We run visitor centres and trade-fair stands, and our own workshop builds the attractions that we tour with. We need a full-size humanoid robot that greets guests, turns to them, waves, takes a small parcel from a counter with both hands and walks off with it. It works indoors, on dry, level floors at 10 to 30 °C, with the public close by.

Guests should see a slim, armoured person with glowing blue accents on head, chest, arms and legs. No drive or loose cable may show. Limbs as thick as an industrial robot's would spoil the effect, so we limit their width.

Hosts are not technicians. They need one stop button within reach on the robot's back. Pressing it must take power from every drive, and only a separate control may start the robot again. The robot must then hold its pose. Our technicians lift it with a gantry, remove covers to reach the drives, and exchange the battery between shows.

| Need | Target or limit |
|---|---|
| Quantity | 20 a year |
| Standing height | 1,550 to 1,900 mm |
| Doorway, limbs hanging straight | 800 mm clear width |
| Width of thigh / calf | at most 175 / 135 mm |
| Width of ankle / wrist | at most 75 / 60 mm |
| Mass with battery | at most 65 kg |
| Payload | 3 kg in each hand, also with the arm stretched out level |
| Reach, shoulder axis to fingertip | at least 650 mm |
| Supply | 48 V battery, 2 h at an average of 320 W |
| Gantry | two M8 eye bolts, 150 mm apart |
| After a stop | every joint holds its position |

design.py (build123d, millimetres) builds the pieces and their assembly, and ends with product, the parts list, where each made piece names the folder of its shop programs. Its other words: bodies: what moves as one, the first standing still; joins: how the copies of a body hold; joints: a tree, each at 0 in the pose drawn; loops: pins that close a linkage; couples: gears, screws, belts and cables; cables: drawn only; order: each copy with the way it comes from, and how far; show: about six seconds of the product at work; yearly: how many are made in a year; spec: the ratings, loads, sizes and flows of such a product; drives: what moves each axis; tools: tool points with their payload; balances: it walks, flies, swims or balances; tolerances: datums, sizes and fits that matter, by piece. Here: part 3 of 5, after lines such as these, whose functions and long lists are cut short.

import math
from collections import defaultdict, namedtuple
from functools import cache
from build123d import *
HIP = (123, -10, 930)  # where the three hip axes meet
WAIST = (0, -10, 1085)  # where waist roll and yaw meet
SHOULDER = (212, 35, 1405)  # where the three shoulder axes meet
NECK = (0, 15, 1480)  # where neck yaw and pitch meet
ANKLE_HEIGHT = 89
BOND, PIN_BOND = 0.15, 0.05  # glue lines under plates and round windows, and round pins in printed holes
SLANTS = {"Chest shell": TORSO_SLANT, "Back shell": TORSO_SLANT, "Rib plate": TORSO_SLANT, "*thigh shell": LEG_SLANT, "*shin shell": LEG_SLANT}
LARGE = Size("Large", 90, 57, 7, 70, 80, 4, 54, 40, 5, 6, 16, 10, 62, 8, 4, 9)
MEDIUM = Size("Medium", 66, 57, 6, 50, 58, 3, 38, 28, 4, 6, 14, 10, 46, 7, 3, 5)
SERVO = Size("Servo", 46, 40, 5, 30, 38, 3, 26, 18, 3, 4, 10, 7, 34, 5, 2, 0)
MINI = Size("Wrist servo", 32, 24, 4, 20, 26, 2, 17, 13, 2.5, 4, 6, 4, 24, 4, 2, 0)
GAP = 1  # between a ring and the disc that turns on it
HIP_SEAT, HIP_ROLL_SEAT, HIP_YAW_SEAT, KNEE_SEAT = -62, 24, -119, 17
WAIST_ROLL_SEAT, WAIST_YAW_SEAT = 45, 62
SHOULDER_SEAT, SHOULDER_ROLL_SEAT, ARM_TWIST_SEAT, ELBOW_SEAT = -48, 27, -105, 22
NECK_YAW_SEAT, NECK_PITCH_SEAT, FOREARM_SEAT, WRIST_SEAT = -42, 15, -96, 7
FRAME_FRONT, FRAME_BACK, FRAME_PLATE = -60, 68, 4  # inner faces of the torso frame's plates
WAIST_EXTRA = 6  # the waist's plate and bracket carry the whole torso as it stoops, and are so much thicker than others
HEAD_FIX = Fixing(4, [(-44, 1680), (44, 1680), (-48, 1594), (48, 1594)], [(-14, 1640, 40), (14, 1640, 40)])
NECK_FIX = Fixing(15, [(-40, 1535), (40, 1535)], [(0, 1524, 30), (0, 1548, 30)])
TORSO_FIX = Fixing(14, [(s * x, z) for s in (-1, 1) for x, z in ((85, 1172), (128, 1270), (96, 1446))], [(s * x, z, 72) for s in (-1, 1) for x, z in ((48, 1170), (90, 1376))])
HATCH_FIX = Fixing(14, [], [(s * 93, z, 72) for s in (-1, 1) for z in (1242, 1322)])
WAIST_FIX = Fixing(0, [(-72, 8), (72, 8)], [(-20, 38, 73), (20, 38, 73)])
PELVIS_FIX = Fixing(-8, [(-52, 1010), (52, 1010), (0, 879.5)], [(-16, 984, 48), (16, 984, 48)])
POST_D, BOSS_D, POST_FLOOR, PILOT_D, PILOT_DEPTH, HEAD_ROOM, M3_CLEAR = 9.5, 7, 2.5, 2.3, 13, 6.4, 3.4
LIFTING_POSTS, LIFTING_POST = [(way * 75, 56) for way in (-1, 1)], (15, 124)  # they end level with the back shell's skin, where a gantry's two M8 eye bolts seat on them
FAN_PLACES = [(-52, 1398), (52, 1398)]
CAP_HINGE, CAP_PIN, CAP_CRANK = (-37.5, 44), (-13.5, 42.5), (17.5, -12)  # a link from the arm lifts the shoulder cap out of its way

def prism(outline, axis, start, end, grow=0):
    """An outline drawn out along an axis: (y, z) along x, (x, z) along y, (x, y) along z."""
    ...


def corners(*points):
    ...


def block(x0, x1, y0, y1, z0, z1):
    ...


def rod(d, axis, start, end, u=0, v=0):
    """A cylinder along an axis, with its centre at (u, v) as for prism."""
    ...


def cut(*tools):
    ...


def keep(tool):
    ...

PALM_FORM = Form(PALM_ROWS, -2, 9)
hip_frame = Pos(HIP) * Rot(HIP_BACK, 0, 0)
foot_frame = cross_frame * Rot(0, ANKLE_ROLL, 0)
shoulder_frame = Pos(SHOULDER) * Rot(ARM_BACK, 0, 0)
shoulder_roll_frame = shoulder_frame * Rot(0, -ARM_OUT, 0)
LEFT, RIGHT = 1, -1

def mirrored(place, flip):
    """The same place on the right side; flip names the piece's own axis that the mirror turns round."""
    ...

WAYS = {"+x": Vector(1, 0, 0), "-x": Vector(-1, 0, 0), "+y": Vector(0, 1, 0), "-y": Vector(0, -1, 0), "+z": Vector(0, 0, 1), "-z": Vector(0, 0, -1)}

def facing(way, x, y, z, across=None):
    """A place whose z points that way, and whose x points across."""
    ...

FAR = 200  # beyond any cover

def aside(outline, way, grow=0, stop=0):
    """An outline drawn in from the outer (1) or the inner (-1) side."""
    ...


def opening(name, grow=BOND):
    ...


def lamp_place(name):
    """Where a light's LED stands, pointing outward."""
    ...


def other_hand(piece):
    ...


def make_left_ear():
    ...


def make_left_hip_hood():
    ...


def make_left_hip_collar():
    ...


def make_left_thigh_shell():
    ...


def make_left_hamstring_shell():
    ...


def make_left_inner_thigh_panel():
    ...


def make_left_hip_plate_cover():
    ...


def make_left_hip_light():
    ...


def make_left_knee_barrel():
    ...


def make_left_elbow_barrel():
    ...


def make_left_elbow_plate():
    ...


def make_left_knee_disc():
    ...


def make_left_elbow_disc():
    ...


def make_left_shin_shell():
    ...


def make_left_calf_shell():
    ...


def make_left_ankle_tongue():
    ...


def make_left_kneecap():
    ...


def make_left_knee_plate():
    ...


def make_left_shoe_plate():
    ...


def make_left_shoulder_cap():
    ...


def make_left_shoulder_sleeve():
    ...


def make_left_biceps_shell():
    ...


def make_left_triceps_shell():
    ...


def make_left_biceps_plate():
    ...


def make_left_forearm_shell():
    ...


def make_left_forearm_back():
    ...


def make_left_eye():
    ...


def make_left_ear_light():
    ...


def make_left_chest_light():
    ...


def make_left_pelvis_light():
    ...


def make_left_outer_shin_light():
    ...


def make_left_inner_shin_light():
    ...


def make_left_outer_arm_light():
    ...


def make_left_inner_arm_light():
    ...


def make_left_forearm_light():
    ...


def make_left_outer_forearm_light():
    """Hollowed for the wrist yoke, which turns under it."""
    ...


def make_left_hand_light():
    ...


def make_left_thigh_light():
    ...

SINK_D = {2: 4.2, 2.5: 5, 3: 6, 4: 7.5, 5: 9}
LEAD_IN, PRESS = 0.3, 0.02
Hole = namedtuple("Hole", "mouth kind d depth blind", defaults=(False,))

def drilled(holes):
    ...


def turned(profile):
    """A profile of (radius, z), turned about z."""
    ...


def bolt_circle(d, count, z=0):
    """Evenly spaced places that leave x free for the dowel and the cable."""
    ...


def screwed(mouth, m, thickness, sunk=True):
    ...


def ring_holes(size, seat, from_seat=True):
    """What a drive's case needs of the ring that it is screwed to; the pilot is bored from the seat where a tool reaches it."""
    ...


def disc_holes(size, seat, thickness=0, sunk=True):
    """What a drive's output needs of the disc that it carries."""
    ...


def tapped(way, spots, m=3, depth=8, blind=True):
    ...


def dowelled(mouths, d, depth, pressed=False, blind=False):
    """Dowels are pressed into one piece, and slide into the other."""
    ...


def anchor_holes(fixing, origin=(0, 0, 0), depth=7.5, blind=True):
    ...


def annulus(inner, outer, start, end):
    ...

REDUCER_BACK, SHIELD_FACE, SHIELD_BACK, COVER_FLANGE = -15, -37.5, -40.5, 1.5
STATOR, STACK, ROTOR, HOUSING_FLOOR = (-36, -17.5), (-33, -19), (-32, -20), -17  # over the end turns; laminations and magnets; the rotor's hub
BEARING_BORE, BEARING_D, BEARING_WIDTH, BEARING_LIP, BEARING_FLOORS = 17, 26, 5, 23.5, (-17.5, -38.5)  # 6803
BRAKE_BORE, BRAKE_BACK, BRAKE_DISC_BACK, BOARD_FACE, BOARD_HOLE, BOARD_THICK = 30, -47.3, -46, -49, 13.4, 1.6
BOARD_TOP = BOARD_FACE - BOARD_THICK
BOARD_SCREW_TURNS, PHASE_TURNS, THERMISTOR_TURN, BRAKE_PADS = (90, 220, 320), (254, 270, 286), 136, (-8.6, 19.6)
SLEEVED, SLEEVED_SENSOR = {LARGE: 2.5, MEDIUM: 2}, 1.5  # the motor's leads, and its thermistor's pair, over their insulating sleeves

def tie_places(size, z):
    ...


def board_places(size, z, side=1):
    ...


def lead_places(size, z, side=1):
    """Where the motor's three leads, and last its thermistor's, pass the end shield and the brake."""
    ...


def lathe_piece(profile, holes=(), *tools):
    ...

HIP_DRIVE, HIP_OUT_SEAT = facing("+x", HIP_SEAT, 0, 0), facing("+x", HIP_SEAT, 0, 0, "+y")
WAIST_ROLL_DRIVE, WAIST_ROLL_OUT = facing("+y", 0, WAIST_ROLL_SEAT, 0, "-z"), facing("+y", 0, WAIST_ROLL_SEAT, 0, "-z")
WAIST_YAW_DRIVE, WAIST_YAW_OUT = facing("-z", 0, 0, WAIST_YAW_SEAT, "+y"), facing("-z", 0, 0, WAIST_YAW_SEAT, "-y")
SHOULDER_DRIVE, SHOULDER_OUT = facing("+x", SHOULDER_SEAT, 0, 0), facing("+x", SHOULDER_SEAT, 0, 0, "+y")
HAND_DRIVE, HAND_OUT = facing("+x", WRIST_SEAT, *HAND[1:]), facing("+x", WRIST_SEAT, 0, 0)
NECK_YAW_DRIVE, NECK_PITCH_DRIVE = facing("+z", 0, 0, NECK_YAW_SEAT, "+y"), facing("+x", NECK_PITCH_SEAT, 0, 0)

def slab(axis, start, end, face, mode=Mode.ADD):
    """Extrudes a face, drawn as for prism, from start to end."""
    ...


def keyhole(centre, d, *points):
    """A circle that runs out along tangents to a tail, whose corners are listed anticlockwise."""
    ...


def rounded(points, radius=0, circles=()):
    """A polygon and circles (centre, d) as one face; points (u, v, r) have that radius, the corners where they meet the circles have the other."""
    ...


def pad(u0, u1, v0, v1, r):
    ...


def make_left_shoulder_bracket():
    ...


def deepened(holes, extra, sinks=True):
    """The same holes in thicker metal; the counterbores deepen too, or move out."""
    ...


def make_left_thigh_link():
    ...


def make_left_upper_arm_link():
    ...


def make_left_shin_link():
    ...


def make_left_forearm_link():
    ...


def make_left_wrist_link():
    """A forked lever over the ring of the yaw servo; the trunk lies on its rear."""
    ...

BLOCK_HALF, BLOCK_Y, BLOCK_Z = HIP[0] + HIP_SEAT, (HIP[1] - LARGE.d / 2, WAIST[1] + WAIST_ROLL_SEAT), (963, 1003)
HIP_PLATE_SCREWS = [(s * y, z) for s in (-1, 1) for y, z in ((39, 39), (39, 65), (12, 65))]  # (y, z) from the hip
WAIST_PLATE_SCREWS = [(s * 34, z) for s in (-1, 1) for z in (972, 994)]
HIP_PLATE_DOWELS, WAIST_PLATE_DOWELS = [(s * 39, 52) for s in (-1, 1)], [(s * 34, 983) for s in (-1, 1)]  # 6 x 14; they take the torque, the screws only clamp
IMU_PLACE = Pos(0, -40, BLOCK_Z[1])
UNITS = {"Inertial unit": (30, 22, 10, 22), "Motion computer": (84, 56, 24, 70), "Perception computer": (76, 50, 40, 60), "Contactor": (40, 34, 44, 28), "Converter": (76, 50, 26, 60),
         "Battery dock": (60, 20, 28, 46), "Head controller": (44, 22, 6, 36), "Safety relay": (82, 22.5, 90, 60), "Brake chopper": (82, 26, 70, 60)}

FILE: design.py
def unit_places(name, z=0):
    return [Pos(way * UNITS[name][3] / 2, 0, z) for way in (-1, 1)]


def unit_holes(name, place, thickness):
    return [Hole(place * spot * Rot(180, 0, 0), "drill", M3_CLEAR if thickness > FRAME_PLATE else 4, thickness) for spot in unit_places(name, -thickness)]


HIP_PLATE_HOLES = (ring_holes(LARGE, HIP_DRIVE) + [hole for y, z in HIP_PLATE_SCREWS for hole in screwed(facing("+x", HIP_SEAT + LARGE.ring, y, z), 4, LARGE.ring)]
                   + dowelled([facing("+x", HIP_SEAT + LARGE.ring, y, z) for y, z in HIP_PLATE_DOWELS], 6, LARGE.ring))
WAIST_PLATE = LARGE.ring + WAIST_EXTRA
WAIST_PLATE_HOLES = (ring_holes(LARGE._replace(ring=WAIST_PLATE), Pos(WAIST) * WAIST_ROLL_DRIVE) + anchor_holes(PELVIS_FIX)
                     + [hole for x, z in WAIST_PLATE_SCREWS for hole in screwed(facing("+y", x, BLOCK_Y[1] + WAIST_PLATE, z), 5, WAIST_PLATE)]
                     + dowelled([facing("+y", x, BLOCK_Y[1] + WAIST_PLATE, z) for x, z in WAIST_PLATE_DOWELS], 6, WAIST_PLATE))
BLOCK_DOWELS = ([facing(way, WAYS[way].X * BLOCK_HALF, HIP[1] + y, HIP[2] + z) for way in ("+x", "-x") for y, z in HIP_PLATE_DOWELS]
                + [facing("+y", x, BLOCK_Y[1], z) for x, z in WAIST_PLATE_DOWELS])

PELVIS_BLOCK_HOLES = ([hole for way in ("+x", "-x") for hole in tapped(way, [(WAYS[way].X * BLOCK_HALF, HIP[1] + y, HIP[2] + z) for y, z in HIP_PLATE_SCREWS], 4, 10.5)]
                      + tapped("+y", [(x, BLOCK_Y[1], z) for x, z in WAIST_PLATE_SCREWS], 5, 10.5) + [Hole(IMU_PLACE * spot, "tap", 3, 8, True) for spot in unit_places("Inertial unit")]
                      + dowelled(BLOCK_DOWELS, 6, 9.5, True, True))


def make_hip_plate():
    half, top = LARGE.d / 2, BLOCK_Z[1] - HIP[2]
    with BuildPart() as plate:
        slab("x", HIP_SEAT, HIP_SEAT + LARGE.ring, keyhole((0, 0), LARGE.d, (half, top - 3), (half - 3, top), (3 - half, top), (-half, top - 3)))
        drilled(HIP_PLATE_HOLES)
    return plate.part


def make_waist_plate():
    half = LARGE.d / 2
    with BuildPart() as plate:
        slab("y", BLOCK_Y[1], BLOCK_Y[1] + WAIST_PLATE, keyhole((0, WAIST[2]), LARGE.d, (-half, BLOCK_Z[0]), (half, BLOCK_Z[0])))
        drilled(WAIST_PLATE_HOLES)
    return plate.part


def make_pelvis_block():
    with BuildPart() as part:
        add(block(-BLOCK_HALF, BLOCK_HALF, *BLOCK_Y, *BLOCK_Z))
        cut(block(-FAR, FAR, HIP[1] - 33, HIP[1] + 33, HIP[2], HIP[2] + LARGE.d / 2 + 1))  # straddles the hip drives
        slab("z", *BLOCK_Z, pad(-46, 46, -26, 20, 9), Mode.SUBTRACT)
        drilled(PELVIS_BLOCK_HOLES)
    return part.part


WAIST_LEG, WAIST_BOSS_D = LARGE.disc + WAIST_EXTRA, 56
WAIST_HUB = WAIST_LEG + WAIST_EXTRA  # with the boss that reaches through the plate's ring
WAIST_BRACKET_HOLES = disc_holes(LARGE, WAIST_ROLL_OUT, WAIST_HUB) + deepened(disc_holes(LARGE, WAIST_YAW_OUT), WAIST_EXTRA) + anchor_holes(WAIST_FIX)


def make_waist_bracket():
    """An angle whose upper leg is a saddle over the roll drive."""
    half, output, top = LARGE.disc_d / 2, WAIST_ROLL_SEAT + LARGE.ring + GAP, WAIST_YAW_SEAT - LARGE.ring - GAP
    inner, back = output + WAIST_EXTRA, output + WAIST_HUB
    with BuildPart() as bracket:
        slab("y", inner, back, keyhole((0, 0), LARGE.disc_d, (half, top), (-half, top)))
        slab("z", top - WAIST_LEG, top, keyhole((0, 0), LARGE.disc_d, (half, back), (-half, back)))
        cut(rod(LARGE.d + 2 * GAP, "y", -FAR, inner))
        add(rod(WAIST_BOSS_D, "y", output, inner))
        cut(block(-LARGE.groove / 2, LARGE.groove / 2, 0, FAR, 0, top).cut(block(-FAR, FAR, -FAR, inner + 3, -FAR, top - LARGE.disc - 8)))  # cable way, through the corner
        drilled(WAIST_BRACKET_HOLES)
    return bracket.part


# Torso frame: a front and a back plate, with base, battery shelf and shoulder deck between them
BASE_Z = (WAIST[2] + WAIST_YAW_SEAT - LARGE.ring, WAIST[2] + WAIST_YAW_SEAT + 5)
SHELF_Z, DECK_Z = (1208, 1218), (1350, 1362)
FLOORS = [(BASE_Z, 54, (-46, -20, 20, 46)), (SHELF_Z, 88, (-70, 70)), (DECK_Z, 124, (-88, -30, 30, 88))]  # heights, half width, x of the screws in each edge
BATTERY, BATTERY_EARS = (170, 104, 124), [(way * 93, 1282) for way in (-1, 1)]
MOUNT_SCREWS, MOUNT_DOWELS = [(x, way * 18) for x in (-120, -96) for way in (-1, 1)], [(-108, way * 24) for way in (-1, 1)]  # from the shoulder
STAND_SCREWS = [(x, NECK[1] + y) for x in (-30, 30) for y in (-26, 26)]
POWER_BOARD, POWER_BOARD_HOLES, STANDOFF = (110, 80), [(x, y) for x in (-50, 50) for y in (-35, 35)], 8
FRONT_FACE = FRAME_FRONT - FRAME_PLATE
POWER_BOARD_PLACE = facing("-y", 0, FRONT_FACE - STANDOFF, 1304, "+x")
# Sockets and studs of the power board
SOCKETS = {"battery": (29, -19), "to contactors": (35, -33), "from contactors": (-35, -33), "left arm": (49, 21), "right arm": (-49, 21), "left leg": (50, 3), "right leg": (-50, 3),
           "left leg CAN": (50.5, -7), "right leg CAN": (-50.5, -7), "waist": (50, -19), "waist CAN": (50.5, -28), "chopper": (-50, -19), "converter": (-39, 33), "rails": (-23.5, 33),
           "neck": (-7, 35), "perception computer": (8, 33), "safety relay": (28, 33), "left fan": (14, 23), "right fan": (-14, 23), "left chest light": (23, 23),
           "right chest light": (-23, 23), "core light": (4.5, 23), "core lamp": (-4.5, 23), "motion computer": (-5, -33), "left coil": (22, -35), "right coil": (-25, -35)}
FRONT_UNITS = {"Motion computer": facing("-y", 0, FRONT_FACE, 1184, "+x")}
CONTACTORS = {side: facing("-y", side * 26, FRONT_FACE, 1241, "+x") for side in (LEFT, RIGHT)}
BATTERY_PLUG = (24, 12, 1266)  # width, height and level of the plug that slides into the dock
INNER_UNITS = {"Battery dock": facing("+y", 0, FRAME_FRONT, BATTERY_PLUG[2], "+x"), "Safety relay": facing("+y", 104, FRAME_FRONT, 1300), "Brake chopper": facing("+y", -104, FRAME_FRONT, 1300)}
PLATE_UNITS = [*INNER_UNITS.items(), *FRONT_UNITS.items(), *[("Contactor", place) for place in CONTACTORS.values()]]
DECK_UNITS = {"Perception computer": Pos(78, -31, DECK_Z[1]), "Converter": Pos(-78, -31, DECK_Z[1])}
FAN, FAN_SCREWS = 40, [(x, z) for x in (-16, 16) for z in (-16, 16)][::3]


def edge_holes(floor):
    (low, high), _, places = floor
    return [hole for way, y in (("-y", FRAME_FRONT), ("+y", FRAME_BACK)) for hole in tapped(way, [(x, y, (low + high) / 2) for x in places], 4, 7.5)]


def frame_screws():
    return [(x, (low + high) / 2) for (low, high), _, places in FLOORS for x in places]


TORSO_BASE_HOLES = ring_holes(LARGE, Pos(WAIST) * WAIST_YAW_DRIVE) + [hole for hole in edge_holes(FLOORS[0]) if hole.mouth.position.Y > 0 or abs(hole.mouth.position.X) > 30]
SHELF_HOLES = edge_holes(FLOORS[1])
DECK_HOLES = (edge_holes(FLOORS[2]) + tapped("+z", [(s * (SHOULDER[0] + x), SHOULDER[1] + y, DECK_Z[1]) for s in (-1, 1) for x, y in MOUNT_SCREWS], 5, 12, False)
              + tapped("+z", [(x, y, DECK_Z[1]) for x, y in STAND_SCREWS], 4, 12, False) + [hole for name, place in DECK_UNITS.items() for hole in unit_holes(name, place, 12)]
              + dowelled([Pos(s * (SHOULDER[0] + x), SHOULDER[1] + y, DECK_Z[1]) for s in (-1, 1) for x, y in MOUNT_DOWELS], 5, 12, True)
              + [Hole(Pos(x, y, DECK_Z[1]), "drill", 8.5, 12) for x, y in LIFTING_POSTS])


def frame_floor(floor, windows, holes):
    (low, high), half, _ = floor
    slab("z", low, high, pad(-half, half, FRAME_FRONT, FRAME_BACK, 3))
    for window in windows:
        slab("z", low, high, pad(*window, 7), Mode.SUBTRACT)
    drilled(holes)


def make_torso_base():
    with BuildPart() as base:
        frame_floor(FLOORS[0], [(-12, 12, 42, 58)], TORSO_BASE_HOLES)
        cut(rod(LARGE.d + 1, "z", WAIST[2] + WAIST_YAW_SEAT, 1200, 0, WAIST[1]))
    return base.part


def make_battery_shelf():
    with BuildPart() as shelf:
        frame_floor(FLOORS[1], [(-62, 62, -52, 52)], SHELF_HOLES)
    return shelf.part


def make_shoulder_deck():
    with BuildPart() as deck:
        frame_floor(FLOORS[2], [(-22, 22, -53, -24), (-18, 18, -3, 33), (-76, -42, 6, 40), (42, 76, 6, 40)], DECK_HOLES)
    return deck.part


def frame_plate(y, outline, windows, holes):
    with BuildPart() as plate:
        slab("y", y, y + FRAME_PLATE, rounded([*outline, *[(-x, z, r) for x, z, r in outline[::-1]]]))
        for window in windows:
            slab("y", y, y + FRAME_PLATE, window, Mode.SUBTRACT)
        drilled(holes)
    return plate.part


FRONT_PLATE_HOLES = ([Hole(facing("-y", x, FRONT_FACE, z), "drill", 4.5, FRAME_PLATE) for x, z in frame_screws() if z > BASE_Z[1] or abs(x) > 30]
                     + [Hole(POWER_BOARD_PLACE * Pos(x, y, -STANDOFF), "ream", 4.2, FRAME_PLATE) for x, y in POWER_BOARD_HOLES]
                     + [hole for name, place in PLATE_UNITS for hole in unit_holes(name, place, FRAME_PLATE)])
BACK_FACE = FRAME_BACK + FRAME_PLATE
BACK_PLATE_HOLES = ([Hole(facing("+y", x, BACK_FACE, z), "drill", 4.5, FRAME_PLATE) for x, z in frame_screws()] + [Hole(facing("+y", x, BACK_FACE, z), "drill", FAN - 2, FRAME_PLATE) for x, z in FAN_PLACES]
                    + anchor_holes(TORSO_FIX, depth=FRAME_PLATE, blind=False) + anchor_holes(HATCH_FIX, depth=FRAME_PLATE, blind=False)
                    + tapped("+y", [(x, BACK_FACE, z) for x, z in BATTERY_EARS], 4, FRAME_PLATE, False)
                    + tapped("+y", [(x + u, BACK_FACE, z + v) for x, z in FAN_PLACES for u, v in FAN_SCREWS], 3, FRAME_PLATE, False))


def make_front_plate():
    cable_ways = [pad(s * x - half, s * x + half, *span, 6) for s in (-1, 1) for x, half, span in ((70, 11, (1250, 1335)), (56, 8, (1184, 1206)))]
    return frame_plate(FRONT_FACE, [(54, BASE_Z[0], 4), (80, 1206, 20), (118, 1252, 10), (118, DECK_Z[1], 4)], [pad(-36, 36, 1276, 1338, 8), *cable_ways], FRONT_PLATE_HOLES)


def make_back_plate():
    half = BATTERY[0] / 2 + 1.5
    return frame_plate(FRAME_BACK, [(54, BASE_Z[0], 4), (80, 1186, 20), (118, 1222, 20), (118, 1376, 10), (76, 1424, 8), (26, 1424, 4), (26, 1384, 6)],
                       [pad(-half, half, SHELF_Z[1], SHELF_Z[1] + BATTERY[2] + 3, 5), pad(-36, 36, 1160, 1202, 8)], BACK_PLATE_HOLES)


MOUNT_FOOT = (DECK_Z[1] - SHOULDER[2], DECK_Z[1] - SHOULDER[2] + 9)
SHOULDER_MOUNT_HOLES = (ring_holes(MEDIUM, SHOULDER_DRIVE, False) + [hole for x, y in MOUNT_SCREWS for hole in screwed(Pos(x, y, MOUNT_FOOT[1]), 5, 9)]
                        + dowelled([Pos(x, y, MOUNT_FOOT[1]) for x, y in MOUNT_DOWELS], 5, 9))


def make_shoulder_mount():
    """A ring on a foot, braced by a cradle under the drive."""
    half, (low, high), outer = MEDIUM.d / 2 - 1, MOUNT_FOOT, SHOULDER_SEAT + MEDIUM.ring
    with BuildPart() as mount:
        slab("z", low, high, rounded([(outer, half), (-128, half, 6), (-128, -half, 6), (outer, -half)]))
        add(block(-86, SHOULDER_SEAT, -half, half, high, -16).cut(rod(MEDIUM.d + 1, "x", -FAR, FAR)))
        slab("x", SHOULDER_SEAT, outer, keyhole((0, 0), MEDIUM.d, (-half, -16), (-half, low), (half, low), (half, -16)))
        drilled(SHOULDER_MOUNT_HOLES)
    return mount.part


LIFTING_POST_HOLES = tapped("+z", [(0, 0, LIFTING_POST[1])], 8, 18) + tapped("-z", [(0, 0, 0)], 8, 18)


def make_lifting_post():
    with BuildPart() as post:
        Cylinder(LIFTING_POST[0] / 2, LIFTING_POST[1], align=(Align.CENTER, Align.CENTER, Align.MIN))
        drilled(LIFTING_POST_HOLES)
    return post.part


# Neck and head
NECK_FACE = NECK_YAW_SEAT + SERVO.ring + GAP
NECK_BRACKET_HOLES = disc_holes(SERVO, NECK_YAW_DRIVE) + ring_holes(SERVO, NECK_PITCH_DRIVE)


def make_neck_bracket():
    half, outer, top = SERVO.disc_d / 2, NECK_PITCH_SEAT + SERVO.ring, NECK_FACE + SERVO.disc
    with BuildPart() as bracket:
        slab("z", NECK_FACE, top, keyhole((0, 0), SERVO.disc_d, (outer, -half), (outer, half)))
        slab("x", NECK_PITCH_SEAT, outer, keyhole((0, 0), SERVO.d, (-half, top), (-half, NECK_FACE), (half, NECK_FACE), (half, top)))
        drilled(NECK_BRACKET_HOLES)
    return bracket.part


NECK_GROMMET = 3  # height of the bush that lines the bracket's hole, over the servo's spigot


def make_neck_grommet():
    bore, r = SERVO.bore / 2, SERVO.spigot / 2 + 0.03
    return lathe_piece([(bore, 0), (r - 0.2, 0), (r, 0.5), (r, NECK_GROMMET), (bore + 0.5, NECK_GROMMET), (bore, NECK_GROMMET - 0.5)])


def printed(holes):
    """Holes with the room that printed ones need."""
    return [hole._replace(d=hole.d + 0.3, kind="drill") for hole in holes]


def make_neck_stand():
    foot, seat = DECK_Z[1] - NECK[2], NECK_YAW_SEAT
    with BuildPart() as stand:
        add(turned([(23.5, foot), (29, foot), (26, seat + SERVO.ring), (10, seat + SERVO.ring), (10, seat), (23.5, seat)]))
        slab("z", foot, foot + 6, pad(-36, 36, -32, 32, 6))
        cut(rod(47, "z", foot, foot + 6), rod(22, "y", -FAR, FAR, 0, foot + 21), *[rod(4.5, "z", foot, foot + 6, x, y - NECK[1]) for x, y in STAND_SCREWS])
        drilled(printed(ring_holes(SERVO, NECK_YAW_DRIVE)))
    return stand.part


CAMERA, CAMERA_PLACE = (42, 42, 29), facing("-y", 0, -62, 138, "+x")
SPEAKER_PLACE, HEAD_CONTROLLER_PLACE = facing("-y", 0, -62, 98, "+x"), facing("-x", -14, 9, 75)
HEAD_HUB = 12  # thickness of the carrier where it is screwed to the servo


def make_head_carrier():
    inner = NECK_PITCH_SEAT + SERVO.ring + GAP
    anchors = [(x, y - NECK[1], z - NECK[2]) for x, z, y in NECK_FIX.anchors + HEAD_FIX.anchors]
    with BuildPart() as carrier:
        slab("x", inner, inner + HEAD_HUB, keyhole((0, 0), SERVO.disc_d, (15, 30), (-15, 30)))
        slab("z", 27, 112, pad(-14, inner + HEAD_HUB, -15, 15, 3))
        slab("x", -22, 22, rounded([(15, 104), (25, 120, 5), (25, 168, 4), (-62, 168), (-62, 82), (-58, 82), (-58, 104)]))
        slab("z", 27, 168, pad(-9, 20, -11, 3, 3), Mode.SUBTRACT)
        slab("x", -22, 22, pad(-58, -15, 109, 163, 6), Mode.SUBTRACT)
        cut(*[rod(PILOT_D, "y", y + 1, y - 11.5, x, z) for x, y, z in anchors], *[CAMERA_PLACE * rod(M3_CLEAR, "z", -5, 1, x) for x in (-10, 10)],
            *[CAMERA_PLACE * rod(6.5, "z", -FAR, -5, x) for x in (-10, 10)], *[HEAD_CONTROLLER_PLACE * spot * rod(PILOT_D, "z", -8.5, 0) for spot in unit_places("Head controller")])
        drilled(printed(disc_holes(SERVO, NECK_PITCH_DRIVE, HEAD_HUB, False)))
    return carrier.part


CAP_LINK_SPAN = ((shoulder_roll_frame * Pos(CAP_CRANK[0], 0, CAP_CRANK[1])).position - (shoulder_frame * Pos(CAP_PIN[0], 0, CAP_PIN[1])).position).length
CAP_LINK_HOLES = [Hole(Pos(x, 0, 3), "ream", 4.05, 3) for x in (0, CAP_LINK_SPAN)]


def make_cap_link():
    with BuildPart() as link:
        with BuildSketch(), Locations((CAP_LINK_SPAN / 2, 0)):
            SlotCenterToCenter(CAP_LINK_SPAN, 8)
        extrude(amount=3)
        drilled(CAP_LINK_HOLES)
    return link.part


def make_shoulder_screw():
    with BuildPart() as part:
        add(turned([(0, -5), (1.5, -5), (1.5, 0), (1.99, 0), (1.99, 3.2), (3.5, 3.2), (3.5, 5.5), (0, 5.5)]))
    return part.part


# ---------------------------------------------------------------- hands: a worm gearmotor at each knuckle, tendons to the outer joints inside
KNUCKLES = {"index": (5, -28.5, -70), "middle": (5, -9.5, -73), "ring": (5, 9.5, -70), "little": (5, 28.5, -65)}
CURL = {"index": 34, "middle": 25, "ring": 24, "little": 26, "thumb": 8}  # of each joint, in the stance
THUMB_ROOT, THUMB_SWING, THUMB_KNUCKLE, THUMB_DROP = (-12, -25, -6), 25, (-35, 0, -25), 48
MOTOR_HALF, MOTOR_LENGTH, MOTOR_PLAY, KNUCKLE_ROOM = (6, 5), 26, 0.15, 9.2
# Length, radius at each end, and radius of the tendons on the pulley at its end: a knuckle's turn draws as much tendon as the outer joints give back
PHALANGES = {"Finger root": (36, 8.7, 7.7, 3.2), "Finger middle": (24, 7.7, 7, 3.2), "Thumb root": (30, 8.7, 7, 6.4), "Fingertip": (17, 7, 5.8, 3.2)}
TONGUE, TENDON, KNUCKLE_ARM, FINGER_PIN, KNUCKLE_SQUARE = 6, 0.6, 6.4, 2, 4
TENDON_END = 19  # how far the tendons are bonded in beside the motor
FLANGE_WIDTH, FLANGE_LENGTH, FLANGE_FACE = 20, 36, WRIST_SEAT + MINI.ring + GAP  # the metal tongue that joins the hand to the wrist
GRIP_PAD = (1, -8.5)  # thickness, and where it begins on the fingertip
PALM_SPLIT, PALM_SCREWS = -1, [(-19, -49), (19, -47), (26, -22)]
HAND_BOARD_PLACE = facing("+x", PALM_SPLIT, -1, -27, "+y")
LOOP_ROOM, LOOP_DEPTH = (-12, 13, -42), 4.5  # (y from, y to, z) of the chamber in the palm where the trunk's slack lies as the wrist yaws
THUMB_LEAD, THUMB_LEAD_D, THUMB_LEAD_SLOT = (-21, -21.5), 2.4, (-10, -6.5)  # (y, z) of its hole in the palm; its way's width; x of its slot in the thumb's base
SWING_MOTOR = Location(Plane(THUMB_ROOT, (0, 1, 0), (1, 0, 0)))
THUMB_MOTOR = Pos(THUMB_KNUCKLE) * Rot(0, THUMB_DROP, 0) * Rot(0, 0, 180)


def motor_pocket(play=MOTOR_PLAY):
    (a, b) = (half + play for half in MOTOR_HALF)
    return block(-a, a, -b, b, -8, MOTOR_LENGTH + play)


def tendon_seats(motor):
    return [motor * rod(1.2, "z", 0, TENDON_END + 1, way * KNUCKLE_ARM) for way in (-1, 1)]


def square_hole(axis, play=PIN_BOND):
    """For the key that carries a knuckle's torque."""
    half = (KNUCKLE_SQUARE + play) / 2
    return prism(corners((-half, -half), (half, -half), (half, half), (-half, half)), axis, -20, 20)


def make_knuckle_shaft():
    with BuildPart() as shaft:
        Box(KNUCKLE_SQUARE, KNUCKLE_SQUARE, 16, align=(Align.CENTER, Align.CENTER, Align.MIN))
        chamfer(shaft.edges().filter_by(Axis.Z), 0.25)
    return shaft.part


def make_finger_motor():
    a, b = MOTOR_HALF
    with BuildPart() as motor:
        slab("y", -b, b, keyhole((0, 0), 2 * a, (a, MOTOR_LENGTH), (-a, MOTOR_LENGTH)))
        cut(rod(8.1, "y", -b, b))
    return motor.part


def make_finger_motor_output():
    with BuildPart() as hub:
        add(rod(8, "y", -MOTOR_HALF[1] - 0.3, MOTOR_HALF[1] + 0.3))
        cut(square_hole("y", PRESS))
    return hub.part


def phalanx(name):
    """A fork at its root and a tongue at its end, with a slot for the tendons and a pulley in the tongue."""
    length, root, end, arm = PHALANGES[name]
    knuckle, tip = "root" in name, name == "Fingertip"
    gap, depth = (MOTOR_HALF[1] + 0.35, MOTOR_HALF[0] + 0.8) if knuckle else (TONGUE / 2 + 0.25, root + 0.4)
    with BuildPart() as bone:
        with BuildSketch(Plane.XZ):
            with BuildLine():
                ThreePointArc((0, root), (root * 0.6, root * 0.8), (root, 0))
                Line((root, 0), (end, -length))
                ThreePointArc((end, -length), (end * 0.6, -length - end * 0.8), (0, -length - end))
                Line((0, -length - end), (0, root))
            make_face()
        revolve(axis=Axis.Z)
        cut(block(-FAR, FAR, -gap, gap, -depth, FAR))
        cut(square_hole("y") if knuckle else rod(FINGER_PIN + PIN_BOND, "y", -FAR, FAR))
        if not tip:
            for way in (-1, 1):
                side = sorted((way * TONGUE / 2, way * FAR))
                cut(rod(2 * end + 1, "y", *side, 0, -length).fuse(block(-FAR, 0, *side, -FAR, -length + end + 0.5), block(-FAR, FAR, *side, -FAR, -length)))
            cut(rod(FINGER_PIN + 0.25, "y", -FAR, FAR, 0, -length))
        wide = KNUCKLE_ARM + 0.5 if knuckle else arm + 1.4
        slot = prism(corners((-wide, 0), (wide, 0), (arm + 1, 2 - length), (-arm - 1, 2 - length)), "y", -0.8, 0.8)
        cut(slot if tip else slot.fuse(rod(2 * end + 3, "y", -0.8, 0.8, 0, -length)).cut(rod(2 * arm - TENDON - 0.2, "y", -FAR, FAR, 0, -length)))
    return bone.part


def make_finger_root():
    return phalanx("Finger root")


def make_finger_middle():
    return phalanx("Finger middle")


def make_thumb_root():
    return phalanx("Thumb root")


def make_fingertip():
    return phalanx("Fingertip")


def make_grip_pad():
    """Rubber round the inside of a fingertip."""
    (length, root, end, _), (thickness, start) = PHALANGES["Fingertip"], GRIP_PAD
    near = root + (root - end) * start / length
    with BuildPart() as part:
        add(turned([(end, -length), (end + thickness, -length), (near + thickness, start), (near, start)]))
        keep(block(-FAR, -2.5, -FAR, FAR, -FAR, FAR))
    return part.part


def make_thumb_base():
    with BuildPart() as base:
        slab("y", -8.5, 8.5, rounded([(0, 8.5), (-13, 8.5, 12), (-34.1, -12), (-22.1, -25.3), (-7, -12, 5), (-5, -8.5), (0, -8.5)]))
        fillet([e for e in base.edges() if abs(e.center().Y) > 8 and -27 < e.center().X < -8 and e.center().Z > -14 and e.length > 8], 3)
        Cylinder(7, 17)
        cut(block(-7, FAR, -FAR, FAR, -MOTOR_HALF[1] - 0.35, MOTOR_HALF[1] + 0.35), square_hole("z"), THUMB_MOTOR * motor_pocket(), *tendon_seats(THUMB_MOTOR))
        cut(THUMB_MOTOR * rod(THUMB_LEAD_D, "z", 0, 36), block(*THUMB_LEAD_SLOT, -THUMB_LEAD_D / 2 - BOND, THUMB_LEAD_D / 2 + BOND, -FAR, 1))
    return base.part


def palm_half(x0, x1):
    """The hand between two planes, with room for the wrist, the knuckles and the thumb."""
    add(PALM_FORM.solid(0))
    keep(block(x0, x1, -FAR, FAR, -FAR, FAR))
    face = WRIST_SEAT + MINI.ring + GAP
    cut(rod(MINI.d + 2, "x", -FAR, face).fuse(prism(corners((0, 0), (-40, 2), (-40, 40), (40, 40), (40, -16)), "x", -FAR, face)))
    for x, y, z in KNUCKLES.values():
        cut(block(-FAR, FAR, y - 9.6 - 9 * (y < -20), y + 9.6 + 9 * (y > 20), -FAR, z + KNUCKLE_ROOM), *tendon_seats(Pos(x, y, z)))
    cut(SWING_MOTOR * motor_pocket())


HAND_FLANGE_HOLES = disc_holes(MINI, Pos(0, 0, -MINI.ring - GAP), sunk=False)


def make_hand_flange():
    """Piloted, dowelled and screwed to the wrist servo, and bonded in the back of the hand."""
    half = FLANGE_WIDTH / 2
    with BuildPart() as flange:
        slab("z", 0, MINI.disc, rounded([(-FLANGE_LENGTH, -half, 3), (half, -half, half - 1), (half, half, half - 1), (-FLANGE_LENGTH, half, 3)]))
        drilled(HAND_FLANGE_HOLES)
    return flange.part


@cache
def make_left_hand_back():
    with BuildPart() as back:
        palm_half(PALM_SPLIT, FAR)
        cut(*[Pos(spot) * motor_pocket() for spot in KNUCKLES.values()], HAND_BOARD_PLACE * block(-16.2, 16.2, -7.2, 7.2, -1, 5.1), *[rod(1.7, "x", -2, 10, y, z) for y, z in PALM_SCREWS])
        cut(block(-2, 2.5, -30, 30, -43, -38.5), block(-2, 2.5, -12, 12, -48, -38.5), block(-2, 2.5, -4, 4, -40, 0), block(-2, 2.5, -24, -14, -24, -8))  # wire ways
        slab("x", FLANGE_FACE - BOND, FLANGE_FACE + MINI.disc + PIN_BOND, pad(-FLANGE_WIDTH / 2 - BOND, FLANGE_WIDTH / 2 + BOND, -FLANGE_LENGTH - BOND, FAR, 3), Mode.SUBTRACT)
        cut(*[HAND_OUT * spot * rod(SINK_D[MINI.out_m] + 0.3, "z", 0, 20) for spot in bolt_circle(MINI.out_circle, MINI.count, MINI.ring + GAP + MINI.disc)])
        cut(opening("hand light"), lamp_place("hand light") * rod(4.4, "z", -16, 1))
    return back.part


@cache
def make_left_palm():
    with BuildPart() as palm:
        palm_half(-FAR, PALM_SPLIT)
        cut(block(-FAR, -3, -FAR, THUMB_ROOT[1] + 10, -42, FAR), *[rod(d, "x", start, -FAR, y, z) for y, z in PALM_SCREWS for d, start in ((2.5, 0), (4.8, PALM_SPLIT - 3))])
        slab("x", PALM_SPLIT - LOOP_DEPTH, PALM_SPLIT, pad(*LOOP_ROOM, 0, 6), Mode.SUBTRACT)
        cut(rod(THUMB_LEAD_D, "x", -FAR, 0, *THUMB_LEAD))
    return palm.part


# ---------------------------------------------------------------- bought electrics
def unit_threads(name):
    return [Hole(spot * Rot(180, 0, 0), "tap", 3, 8) for spot in unit_places(name)]


def unit(name):
    """A boxed unit on z = 0, with a socket if it is the battery dock, and with fins if it is a computer, converter or chopper."""
    width, depth, height, span = UNITS[name]
    with BuildPart() as box:
        slab("z", 0, height, pad(-width / 2, width / 2, -depth / 2, depth / 2, 3))
        if name == "Battery dock":
            wide, high, _ = BATTERY_PLUG
            slab("z", height - 5.5, height, pad(-wide / 2 - 0.3, wide / 2 + 0.3, -high / 2 - 0.3, high / 2 + 0.3, 0), Mode.SUBTRACT)
            chamfer(box.faces().sort_by(Axis.Z)[-1].inner_wires()[0].edges(), 2)
        elif width > 50 and name != "Safety relay":
            cut(*[block(x, x + 3, -depth, depth, height - 8, height) for x in range(-width // 2 + 5, width // 2 - 6, 6)])
        if name in ("Inertial unit", "Head controller"):
            cut(*[spot * rod(M3_CLEAR, "z", 0, height) for spot in unit_places(name)])
        else:
            drilled(unit_threads(name))
    return box.part


def make_battery():
    width, depth, height = BATTERY
    with BuildPart() as pack:
        slab("y", BACK_FACE + 3 - depth, BACK_FACE + 3, pad(-width / 2, width / 2, SHELF_Z[1], SHELF_Z[1] + height, 5))
        for x, z in BATTERY_EARS:
            add(block(*sorted((x * 0.85, x * 1.06)), BACK_FACE, BACK_FACE + 3, z - 10, z + 10))
            cut(rod(4.5, "y", BACK_FACE, FAR, x, z))
        grip, middle = BACK_FACE + 3, SHELF_Z[1] + height / 2
        slab("z", middle - 7, middle + 7, rounded([(-55, grip), (55, grip), (55, grip + 34, 14), (-55, grip + 34, 14)]))  # the handle that it is drawn out by
        slab("z", middle - 7, middle + 7, rounded([(-47, grip), (47, grip), (47, grip + 27, 7), (-47, grip + 27, 7)]), Mode.SUBTRACT)
        wide, high, level = BATTERY_PLUG
        add(block(-wide / 2, wide / 2, BACK_FACE - depth - 5, BACK_FACE + 3 - depth, level - high / 2, level + high / 2))
    return pack.part


def make_fan():
    with BuildPart() as fan:
        slab("z", 0, 10, pad(-FAN / 2, FAN / 2, -FAN / 2, FAN / 2, 3))
        cut(annulus(18, FAN - 3, 0, 10).cut(*[Rot(0, 0, turn) * block(0, FAN, -1.5, 1.5, 0, 3) for turn in (0, 120, 240)]), *[rod(M3_CLEAR, "z", 0, 10, x, y) for x in (-16, 16) for y in (-16, 16)])
    return fan.part


def panel_part(shank, head, high, depth):
    """A switch or socket; the panel's face is z = 0."""
    with BuildPart() as part:
        add(turned([(0, high), (head / 2 - 1.5, high), (head / 2, high - 1.5), (head / 2, 0), (shank / 2, 0), (shank / 2, -depth), (0, -depth)]))
    return part.part


def panel_nut(d):
    with BuildPart() as nut:
        with BuildSketch():
            RegularPolygon(d / 2 + 1.5, 6, major_radius=False)
            Circle(d / 2, mode=Mode.SUBTRACT)
        extrude(amount=2.5)
    return nut.part


def make_camera():
    width, high, depth = CAMERA
    with BuildPart() as camera:
        slab("z", 0, depth, pad(-width / 2, width / 2, -high / 2, high / 2, 8))
        cut(*[rod(9, "z", depth - 1.5, depth, 0, y) for y in (-11, 0, 11)])  # emitter, depth and colour lenses, one above the other
        drilled(CAMERA_THREADS)
    return camera.part


CAMERA_THREADS = tapped("-z", [(x, 0, 0) for x in (-10, 10)], 3, 6, False)


def make_led():
    with BuildPart() as led:
        add(turned([(0, 0), (1.9, 0), (1.9, 1), (1.5, 1), (1.5, 3.7), (1, 4.8), (0, 5.15)]))
        add([block(x, x + 0.5, -0.25, 0.25, -4, 0) for x in (-1.5, 1)])
    return led.part


def make_power_board():
    with BuildPart() as board:
        with BuildSketch():
            RectangleRounded(*POWER_BOARD, 3)
            with Locations(*POWER_BOARD_HOLES):
                Circle(1.6, mode=Mode.SUBTRACT)
        extrude(amount=BOARD_THICK)
    return board.part


def make_hand_driver():
    with BuildPart() as driver:
        add(block(-16, 16, -7, 7, 0, 5))
    return driver.part


# ---------------------------------------------------------------- the right side's own pieces
def make_right_ear():
    return other_hand(make_left_ear())


def make_right_hip_hood():
    return other_hand(make_left_hip_hood())


def make_right_hip_collar():
    return other_hand(make_left_hip_collar())


def make_right_thigh_shell():
    return other_hand(make_left_thigh_shell())


def make_right_hamstring_shell():
    return other_hand(make_left_hamstring_shell())


def make_right_inner_thigh_panel():
    return other_hand(make_left_inner_thigh_panel())


def make_right_hip_plate_cover():
    return other_hand(make_left_hip_plate_cover())


def make_right_hip_light():
    return other_hand(make_left_hip_light())


def make_right_knee_barrel():
    return other_hand(make_left_knee_barrel())


def make_right_elbow_barrel():
    return other_hand(make_left_elbow_barrel())


def make_right_elbow_plate():
    return other_hand(make_left_elbow_plate())


def make_right_knee_disc():
    return other_hand(make_left_knee_disc())


def make_right_elbow_disc():
    return other_hand(make_left_elbow_disc())


def make_right_shin_shell():
    return other_hand(make_left_shin_shell())


def make_right_calf_shell():
    return other_hand(make_left_calf_shell())


def make_right_ankle_tongue():
    return other_hand(make_left_ankle_tongue())


def make_right_kneecap():
    return other_hand(make_left_kneecap())


def make_right_knee_plate():
    return other_hand(make_left_knee_plate())


def make_right_shoe_plate():
    return other_hand(make_left_shoe_plate())


def make_right_shoulder_cap():
    return other_hand(make_left_shoulder_cap())


def make_right_shoulder_sleeve():
    return other_hand(make_left_shoulder_sleeve())


def make_right_biceps_shell():
    return other_hand(make_left_biceps_shell())


def make_right_triceps_shell():
    return other_hand(make_left_triceps_shell())


def make_right_biceps_plate():
    return other_hand(make_left_biceps_plate())


def make_right_forearm_shell():
    return other_hand(make_left_forearm_shell())


def make_right_forearm_back():
    return other_hand(make_left_forearm_back())


def make_right_eye():
    return other_hand(make_left_eye())


def make_right_ear_light():
    return other_hand(make_left_ear_light())


def make_right_chest_light():
    return other_hand(make_left_chest_light())


def make_right_pelvis_light():
    return other_hand(make_left_pelvis_light())


def make_right_outer_shin_light():
    return other_hand(make_left_outer_shin_light())


def make_right_inner_shin_light():
    return other_hand(make_left_inner_shin_light())


def make_right_outer_arm_light():
    return other_hand(make_left_outer_arm_light())


def make_right_inner_arm_light():
    return other_hand(make_left_inner_arm_light())


def make_right_forearm_light():
    return other_hand(make_left_forearm_light())


def make_right_outer_forearm_light():
    return other_hand(make_left_outer_forearm_light())


def make_right_hand_light():
    return other_hand(make_left_hand_light())


def make_right_thigh_light():
    return other_hand(make_left_thigh_light())


def make_right_shoulder_bracket():
    return other_hand(make_left_shoulder_bracket())


def make_right_thigh_link():
    return other_hand(make_left_thigh_link())


def make_right_upper_arm_link():
    return other_hand(make_left_upper_arm_link())


def make_right_shin_link():
    return other_hand(make_left_shin_link())


def make_right_forearm_link():
    return other_hand(make_left_forearm_link())

def make_right_wrist_link():
    return other_hand(make_left_wrist_link())


def make_right_hand_back():
    return other_hand(make_left_hand_back())


def make_right_palm():
    return other_hand(make_left_palm())


# ---------------------------------------------------------------- putting it together
BLACK, SILVER, GREY, BLUE = "gloss black paint", "silver paint", "dark grey paint", "#2f6bff plastic"
BLACK_ALUMINIUM, BRIGHT_ALUMINIUM = "black anodised aluminium", "aluminium"
stance = Pos(0, 0, ANKLE_HEIGHT - foot_frame.position.Z)
places, bodies, fasteners = defaultdict(list), defaultdict(list, pelvis=[]), {}
joins, joints, drives, couples, loops, cables, tools = [], [], [], [], [], [], []
HOME = Location()
BEND = 3.1  # least radius of a cable, in diameters
# A trunk is loose, fine-stranded cores in PTFE, which wind round each other in a shaft as its joint turns: minus, the twisted CAN pair, drawn as one core, and plus
Cable = namedtuple("Cable", "d cores")
LEG_TRUNK, WAIST_TRUNK, ARM_TRUNK, THIN_TRUNK = Cable(2.1, 3), Cable(1.6, 3), Cable(1.5, 3), Cable(1.1, 3)
POWER_LEAD, SUPPLY_LEAD, LEAD, FINE_LEAD, MULTICORE, SIGNAL = Cable(4, 1), Cable(2.1, 2), Cable(1, 2), Cable(0.5, 2), Cable(4, 1), Cable(2.5, 1)


def along(frame, way):
    return (frame * Pos(WAYS.get(way, way) if isinstance(way, str) else way)).position - frame.position


def listed(vector, digits=5):
    return [round(v, digits) for v in vector]


def on(body, frame, *spots):
    return [(body, (frame * Pos(spot)).position) for spot in spots]


class Bench:
    """Puts pieces on one side of the robot, and notes their bodies and their order. Sizes are given for the left side."""

    def __init__(self, side, label="", steps=None):
        self.side, self.label, self.steps = side, label, [] if steps is None else steps
        self.hand = "Left" if side == LEFT else "Right"

    def point(self, frame, spot=(0, 0, 0)):
        x, y, z = (stance * frame * Pos(spot)).position
        return listed((x * self.side, y, z))

    def way(self, frame, way):
        x, y, z = along(frame, way).normalized()
        return listed((x * self.side, y, z), 12)

    def axis(self, frame, way):
        """So that equal angles on both sides are mirror images."""
        return [v * self.side for v in self.way(frame, way)]

    def body(self, name):
        return name if name in ("pelvis", "waist", "torso", "neck", "head") else self.label + name

    def copy(self, piece, place, body, flip="y"):
        if piece in SLANTS:
            place = place * Location((0, 0, 0), SLANTS[piece][0].direction, -SLANTS[piece][1])
        if piece.startswith("*"):
            piece, flip = self.hand + " " + piece[1:], "x"
        places[piece].append(stance * (place if self.side == LEFT else mirrored(place, flip)))
        bodies[self.body(body)].append(name := f"{piece}-{len(places[piece])}")
        return name

    def step(self, copies, frame=HOME, way=None, travel=120):
        if isinstance(way, list):
            self.steps.append({"put": copies, "path": [[Vector(move).length * v for v in self.way(frame, move)] for move in way]})
        else:
            self.steps.append({"put": copies} | ({"from": self.way(frame, way), "travel": travel} if way and self.steps else {}))

    def put(self, piece, place, body, way=None, travel=120, flip="y", glued=None, pressed=None):
        """One piece; a name with * is this side's own."""
        name = self.copy(piece, place, body, flip)
        self.step([name], place, way, travel)
        for others, how in ((glued, "glue"), (pressed, "press")):
            joins.extend([name, other, how] for other in ([others] if isinstance(others, str) else others or []))
        return name

    def screws(self, name, seats, body):
        piece = fasteners.setdefault(name, {"ISO4762": "Cap screw", "ISO7380": "Button screw", "TAPPING": "Tapping screw"}[name.split()[0]] + " " + name.split()[1])
        self.step([self.copy(piece, seat, body) for seat in seats], seats[0], "+z", 60)

    def aside(self):
        return Bench(self.side, self.label)

    def bring(self, name, bench, frame=HOME, way=None, travel=120):
        """What was built aside goes in as a whole."""
        groups.append({"group": self.label + name, "steps": bench.steps})
        self.step(["@" + self.label + name], frame, way, travel)

    def joint(self, name, on, moves, frame, way, travel=None, kind="hinge"):
        axis = self.way(frame, way) if kind == "slide" else self.axis(frame, way)
        joints.append({"name": self.label + name, "type": kind, "on": self.body(on), "moves": self.body(moves), "at": self.point(frame), "axis": axis}
                      | ({"range": [round(v, 1) for v in travel]} if travel else {}))

    def wire(self, d, route, finish, offset=0, first=None):
        """A core along (body, point) corners, each rounded to a little over three diameters. It lies so far aside, square to each bend; up to its first bend, as far as its pad."""
        ways = [(b - a).normalized() for (_, a), (_, b) in zip(route, route[1:])]
        normals = [a.cross(b) for a, b in zip(ways, ways[1:])]
        across = next((n for n in normals if n.length > 0.15), Plane((0, 0, 0), z_dir=ways[0]).x_dir).normalized()
        aside = across * (offset if first is None else first)
        through = [(route[0][0], route[0][1] + aside, ways[0])]
        for k, ((body, corner), before, after, normal) in enumerate(zip(route[1:], ways, ways[1:], normals)):
            if k and normal.length > 0.15:
                across = normal.normalized() * math.copysign(1, normal.dot(across) + 0.01)
            spot, turn, radius = corner + (across * offset if k else aside), math.radians(before.get_angle(after)), BEND * d
            reach, belly = radius * math.tan(turn / 2), radius / math.cos(turn / 2) - radius
            through += [(body, spot - before * reach, before), (body, spot + (after - before).normalized() * belly, (before + after).normalized()),
                        (body, spot + after * reach, after)] if turn > 0.15 else [(body, spot, (before + after).normalized())]
        through.append((route[-1][0], route[-1][1] + across * offset, ways[-1]))
        cables.append({"d": d, "finish": finish, "through": [[self.body(body), self.point(HOME, spot), self.way(HOME, way)] for body, spot, way in through]})

    def lay(self, cable, route, pads=()):
        """A cable's cores side by side."""
        for k in range(cable.cores):
            self.wire(cable.d, route, "black rubber", self.side * (k - (cable.cores - 1) / 2) * cable.d, self.side * pads[k] if pads else None)

    def drive(self, name, size, seat, out, case, output, sense=1, way="-z", extra=0, long_screws=LARGE.count):
        """Builds a joint module, or takes a servo, and brings it in from behind its ring, which is thicker by extra at the long screws."""
        bench, kind, spinning = self.aside(), size.name, name + " rotor"
        if not size.groove:
            pair = [self.copy(f"{kind} case", seat, case), self.copy(f"{kind} output", out, output)]
            self.step(pair, seat, "-z", 60)
        else:
            housing = bench.put(f"{kind} housing", seat, case)

            def bearing(z):
                rings = [self.copy("Bearing outer ring", seat * Pos(0, 0, z), case), self.copy("Bearing inner ring", seat * Pos(0, 0, z), spinning)]
                bench.step(rings, seat, "-z", 40)
                return rings

            outer, front = bearing(BEARING_FLOORS[0])
            joins.append([outer, housing, "press"])
            winding = bench.put(f"{kind} stator", seat, case, "-z", 40, glued=housing)
            shaft = bench.put("Rotor shaft", seat, spinning, "-z", 60, pressed=front)
            magnets = bench.put(f"{kind} rotor", seat, spinning, "-z", 40, glued=shaft)
            outer, rear = bearing(BEARING_FLOORS[1])
            joins.append([rear, shaft, "press"])
            bench.put("Wave washer", seat * Pos(0, 0, BEARING_FLOORS[1]), case, "-z", 30)
            bench.put(f"{kind} end shield", seat, case, "-z", 30, glued=outer)
            brake = [self.copy(f"{kind} brake", seat, case), self.copy(f"{kind} brake disc", seat, spinning)]
            bench.step(brake, seat, "-z", 30)
            joins.append([brake[1], shaft, "glue"])
            bench.put("Rotor encoder ring", seat, spinning, "-z", 30, glued=shaft)
            bench.put(f"{kind} driver board", seat * Pos(0, 0, BOARD_FACE) * Rot(180, 0, 0), case, "+z", 30)
            bench.screws("ISO4762 M2x14", [seat * spot * Rot(180, 0, 0) for spot in board_places(size, BOARD_TOP, self.side)], case)
            bench.put(f"{kind} O-ring", seat * Pos(0, 0, REDUCER_BACK + 0.39), case, "+z", 30)
            gear = [self.copy(f"{kind} reducer", seat, case), self.copy(f"{kind} reducer output", out, output), self.copy(f"{kind} reducer input", seat, spinning)]
            bench.step(gear, seat, "+z", 40)
            joins.append([gear[2], shaft, "glue"])
            tube = bench.put("Cable tube", out, output, "-z", 80)
            bench.put("Output encoder ring", out, output, "-z", 30, glued=tube)
            lid = self.aside()
            cover = lid.put(f"{kind} drive cover", seat, case)
            lid.put("Cable bush", seat, case, "+z", 30, pressed=cover)
            lid.put("Gap pad", seat, case, "+z", 30, glued=cover)
            bench.bring(name + " cover", lid, seat, "-z", 30)
            bench.screws("ISO4762 M3x35", [seat * spot * Rot(180, 0, 0) for spot in tie_places(size, SHIELD_BACK - COVER_FLANGE)], case)
            self.bring(name + " module", bench, seat, way, 80)
            *phases, thermistor = (on(case, seat * spot, (0, 0, STATOR[0]), (0, 0, BOARD_FACE)) for spot in lead_places(size, 0, self.side))
            for phase in phases:
                self.wire(SLEEVED[size], phase, "white plastic")
            self.wire(SLEEVED_SENSOR, thermistor, "white plastic")
            self.lay(LEAD, on(case, seat * Pos(BRAKE_PADS[0], BRAKE_PADS[1] * self.side, 0), (0, 0, BRAKE_BACK), (0, 0, BOARD_FACE)))
            rotors.append((self, name, case, seat, sense * RATIO[size], gear))
            pair = [winding, magnets]
        spots = bolt_circle(size.case_circle, size.count, size.ring - size.case_m)
        for more, some in ((extra, spots[:long_screws]), (0, spots[long_screws:])):
            if some:
                self.screws(f"ISO4762 M{size.case_m}x{CASE_SCREW[size] + more}", [seat * spot * Pos(0, 0, more) for spot in some], case)
        rated, peak, speed = RATING[size]
        drives.append({"joint": self.label + name, "by": pair, "rated": rated, "peak": peak, "speed": speed, "brake": bool(size.groove)})

    def bolt_on(self, size, out, body, thickness=0, sunk=True, length=0):
        """Screws a link to a drive's output."""
        grip = (thickness or size.disc) - size.out_m * sunk
        self.screws(f"ISO4762 M{size.out_m}x{length or OUT_SCREW[size][not sunk]}", [out * spot for spot in bolt_circle(size.out_circle, size.count, size.ring + GAP + grip)], body)

    def close(self, frame, fixing, body, anchor="ISO7380 M3x8"):
        """The screws of a cover."""
        for name, spots in ((anchor, fixing.anchors), ("TAPPING 2.9x13", [(x, z, fixing.mid) for x, z in fixing.ties])):
            if spots:
                self.screws(name, [frame * facing("+y", x, y + POST_FLOOR, z) for x, z, y in spots], body)

    def light(self, name, frame, body, host, piece=None):
        """A window goes into its cover from outside, its LED into the window from inside."""
        place = frame * lamp_place(name)
        window = self.copy(piece or "*" + name, frame, body, "x")
        self.step([window], place, "+z", 30)
        joins.append([window, host, "glue"])
        self.put("Blue LED", place, body, "-z", 12, glued=window)


groups, rotors = [], []
RATIO = {LARGE: 100, MEDIUM: -100}
# Rated and peak N m, and degrees a second; the modules' peaks are their reducers' limits
RATING = {LARGE: (71, 140, 375), MEDIUM: (31, 70, 360), SERVO: (5, 12, 360), MINI: (1.8, 4, 400)}
WRIST_PITCH_RATING = (3.5, 7, 400)  # over its whole range
CASE_SCREW = {LARGE: 10, MEDIUM: 8, SERVO: 8, MINI: 6}
OUT_SCREW = {LARGE: (12,), MEDIUM: (10,), SERVO: (8, 12), MINI: (8, 10)}
robot = Bench(LEFT)
left, right = Bench(LEFT, "left ", robot.steps), Bench(RIGHT, "right ", robot.steps)
waist_frame, neck_frame = Pos(WAIST), Pos(NECK)


def build_pelvis():
    pelvis = robot.put("Pelvis block", HOME, "pelvis")
    for mouth in BLOCK_DOWELS:
        robot.put("Pin 6x14", mouth * Pos(0, 0, -8), "pelvis", "+z", 30, pressed=pelvis)
    robot.put("Inertial unit", IMU_PLACE, "pelvis", "+z")
    robot.screws("ISO4762 M3x16", [IMU_PLACE * spot for spot in unit_places("Inertial unit", UNITS["Inertial unit"][2])], "pelvis")
    for side in (left, right):
        bench = side.aside()
        bench.put("Hip plate", Pos(HIP), "pelvis")
        bench.drive("hip pitch", LARGE, Pos(HIP) * HIP_DRIVE, hip_frame * HIP_OUT_SEAT, "pelvis", "hip")
        side.bring("hip plate", bench, HOME, "+x")
        side.screws("ISO4762 M4x12", [Pos(HIP) * facing("+x", HIP_SEAT + LARGE.ring - 4, y, z) for y, z in HIP_PLATE_SCREWS], "pelvis")
    robot.put("Waist plate", HOME, "pelvis", "+y")
    robot.screws("ISO4762 M5x16", [facing("+y", x, BLOCK_Y[1] + WAIST_PLATE - 5, z) for x, z in WAIST_PLATE_SCREWS], "pelvis")
    robot.drive("waist roll", LARGE, waist_frame * WAIST_ROLL_DRIVE, waist_frame * WAIST_ROLL_OUT, "pelvis", "waist", extra=WAIST_EXTRA)
    bench = robot.aside()
    bench.put("Torso base", HOME, "torso")
    bench.drive("waist yaw", LARGE, waist_frame * WAIST_YAW_DRIVE, waist_frame * WAIST_YAW_OUT, "torso", "waist", -1)
    bench.put("Waist bracket", waist_frame, "waist", "-z")
    bench.bolt_on(LARGE, waist_frame * WAIST_YAW_OUT, "waist")
    robot.bring("waist", bench, HOME, "+y", 160)
    robot.bolt_on(LARGE, waist_frame * WAIST_ROLL_OUT, "waist", WAIST_HUB, length=25)
    robot.put("Front waist cover", waist_frame, "waist", "-y")
    robot.put("Rear waist cover", waist_frame, "waist", "+y")
    robot.close(waist_frame, WAIST_FIX, "waist")
    bench = robot.aside()
    shell = bench.put("Front pelvis shell", HOME, "pelvis")
    for side in (LEFT, RIGHT):
        Bench(side, "", bench.steps).light("pelvis light", HOME, "pelvis", shell)
    robot.bring("pelvis front", bench, HOME, "-y", 140)
    robot.put("Rear pelvis shell", HOME, "pelvis", "+y", 140)
    robot.close(HOME, PELVIS_FIX, "pelvis")
    robot.joint("waist roll", "pelvis", "waist", waist_frame, "+y", (-15, 15))
    robot.joint("waist yaw", "waist", "torso", waist_frame, "+z", (-45, 45))
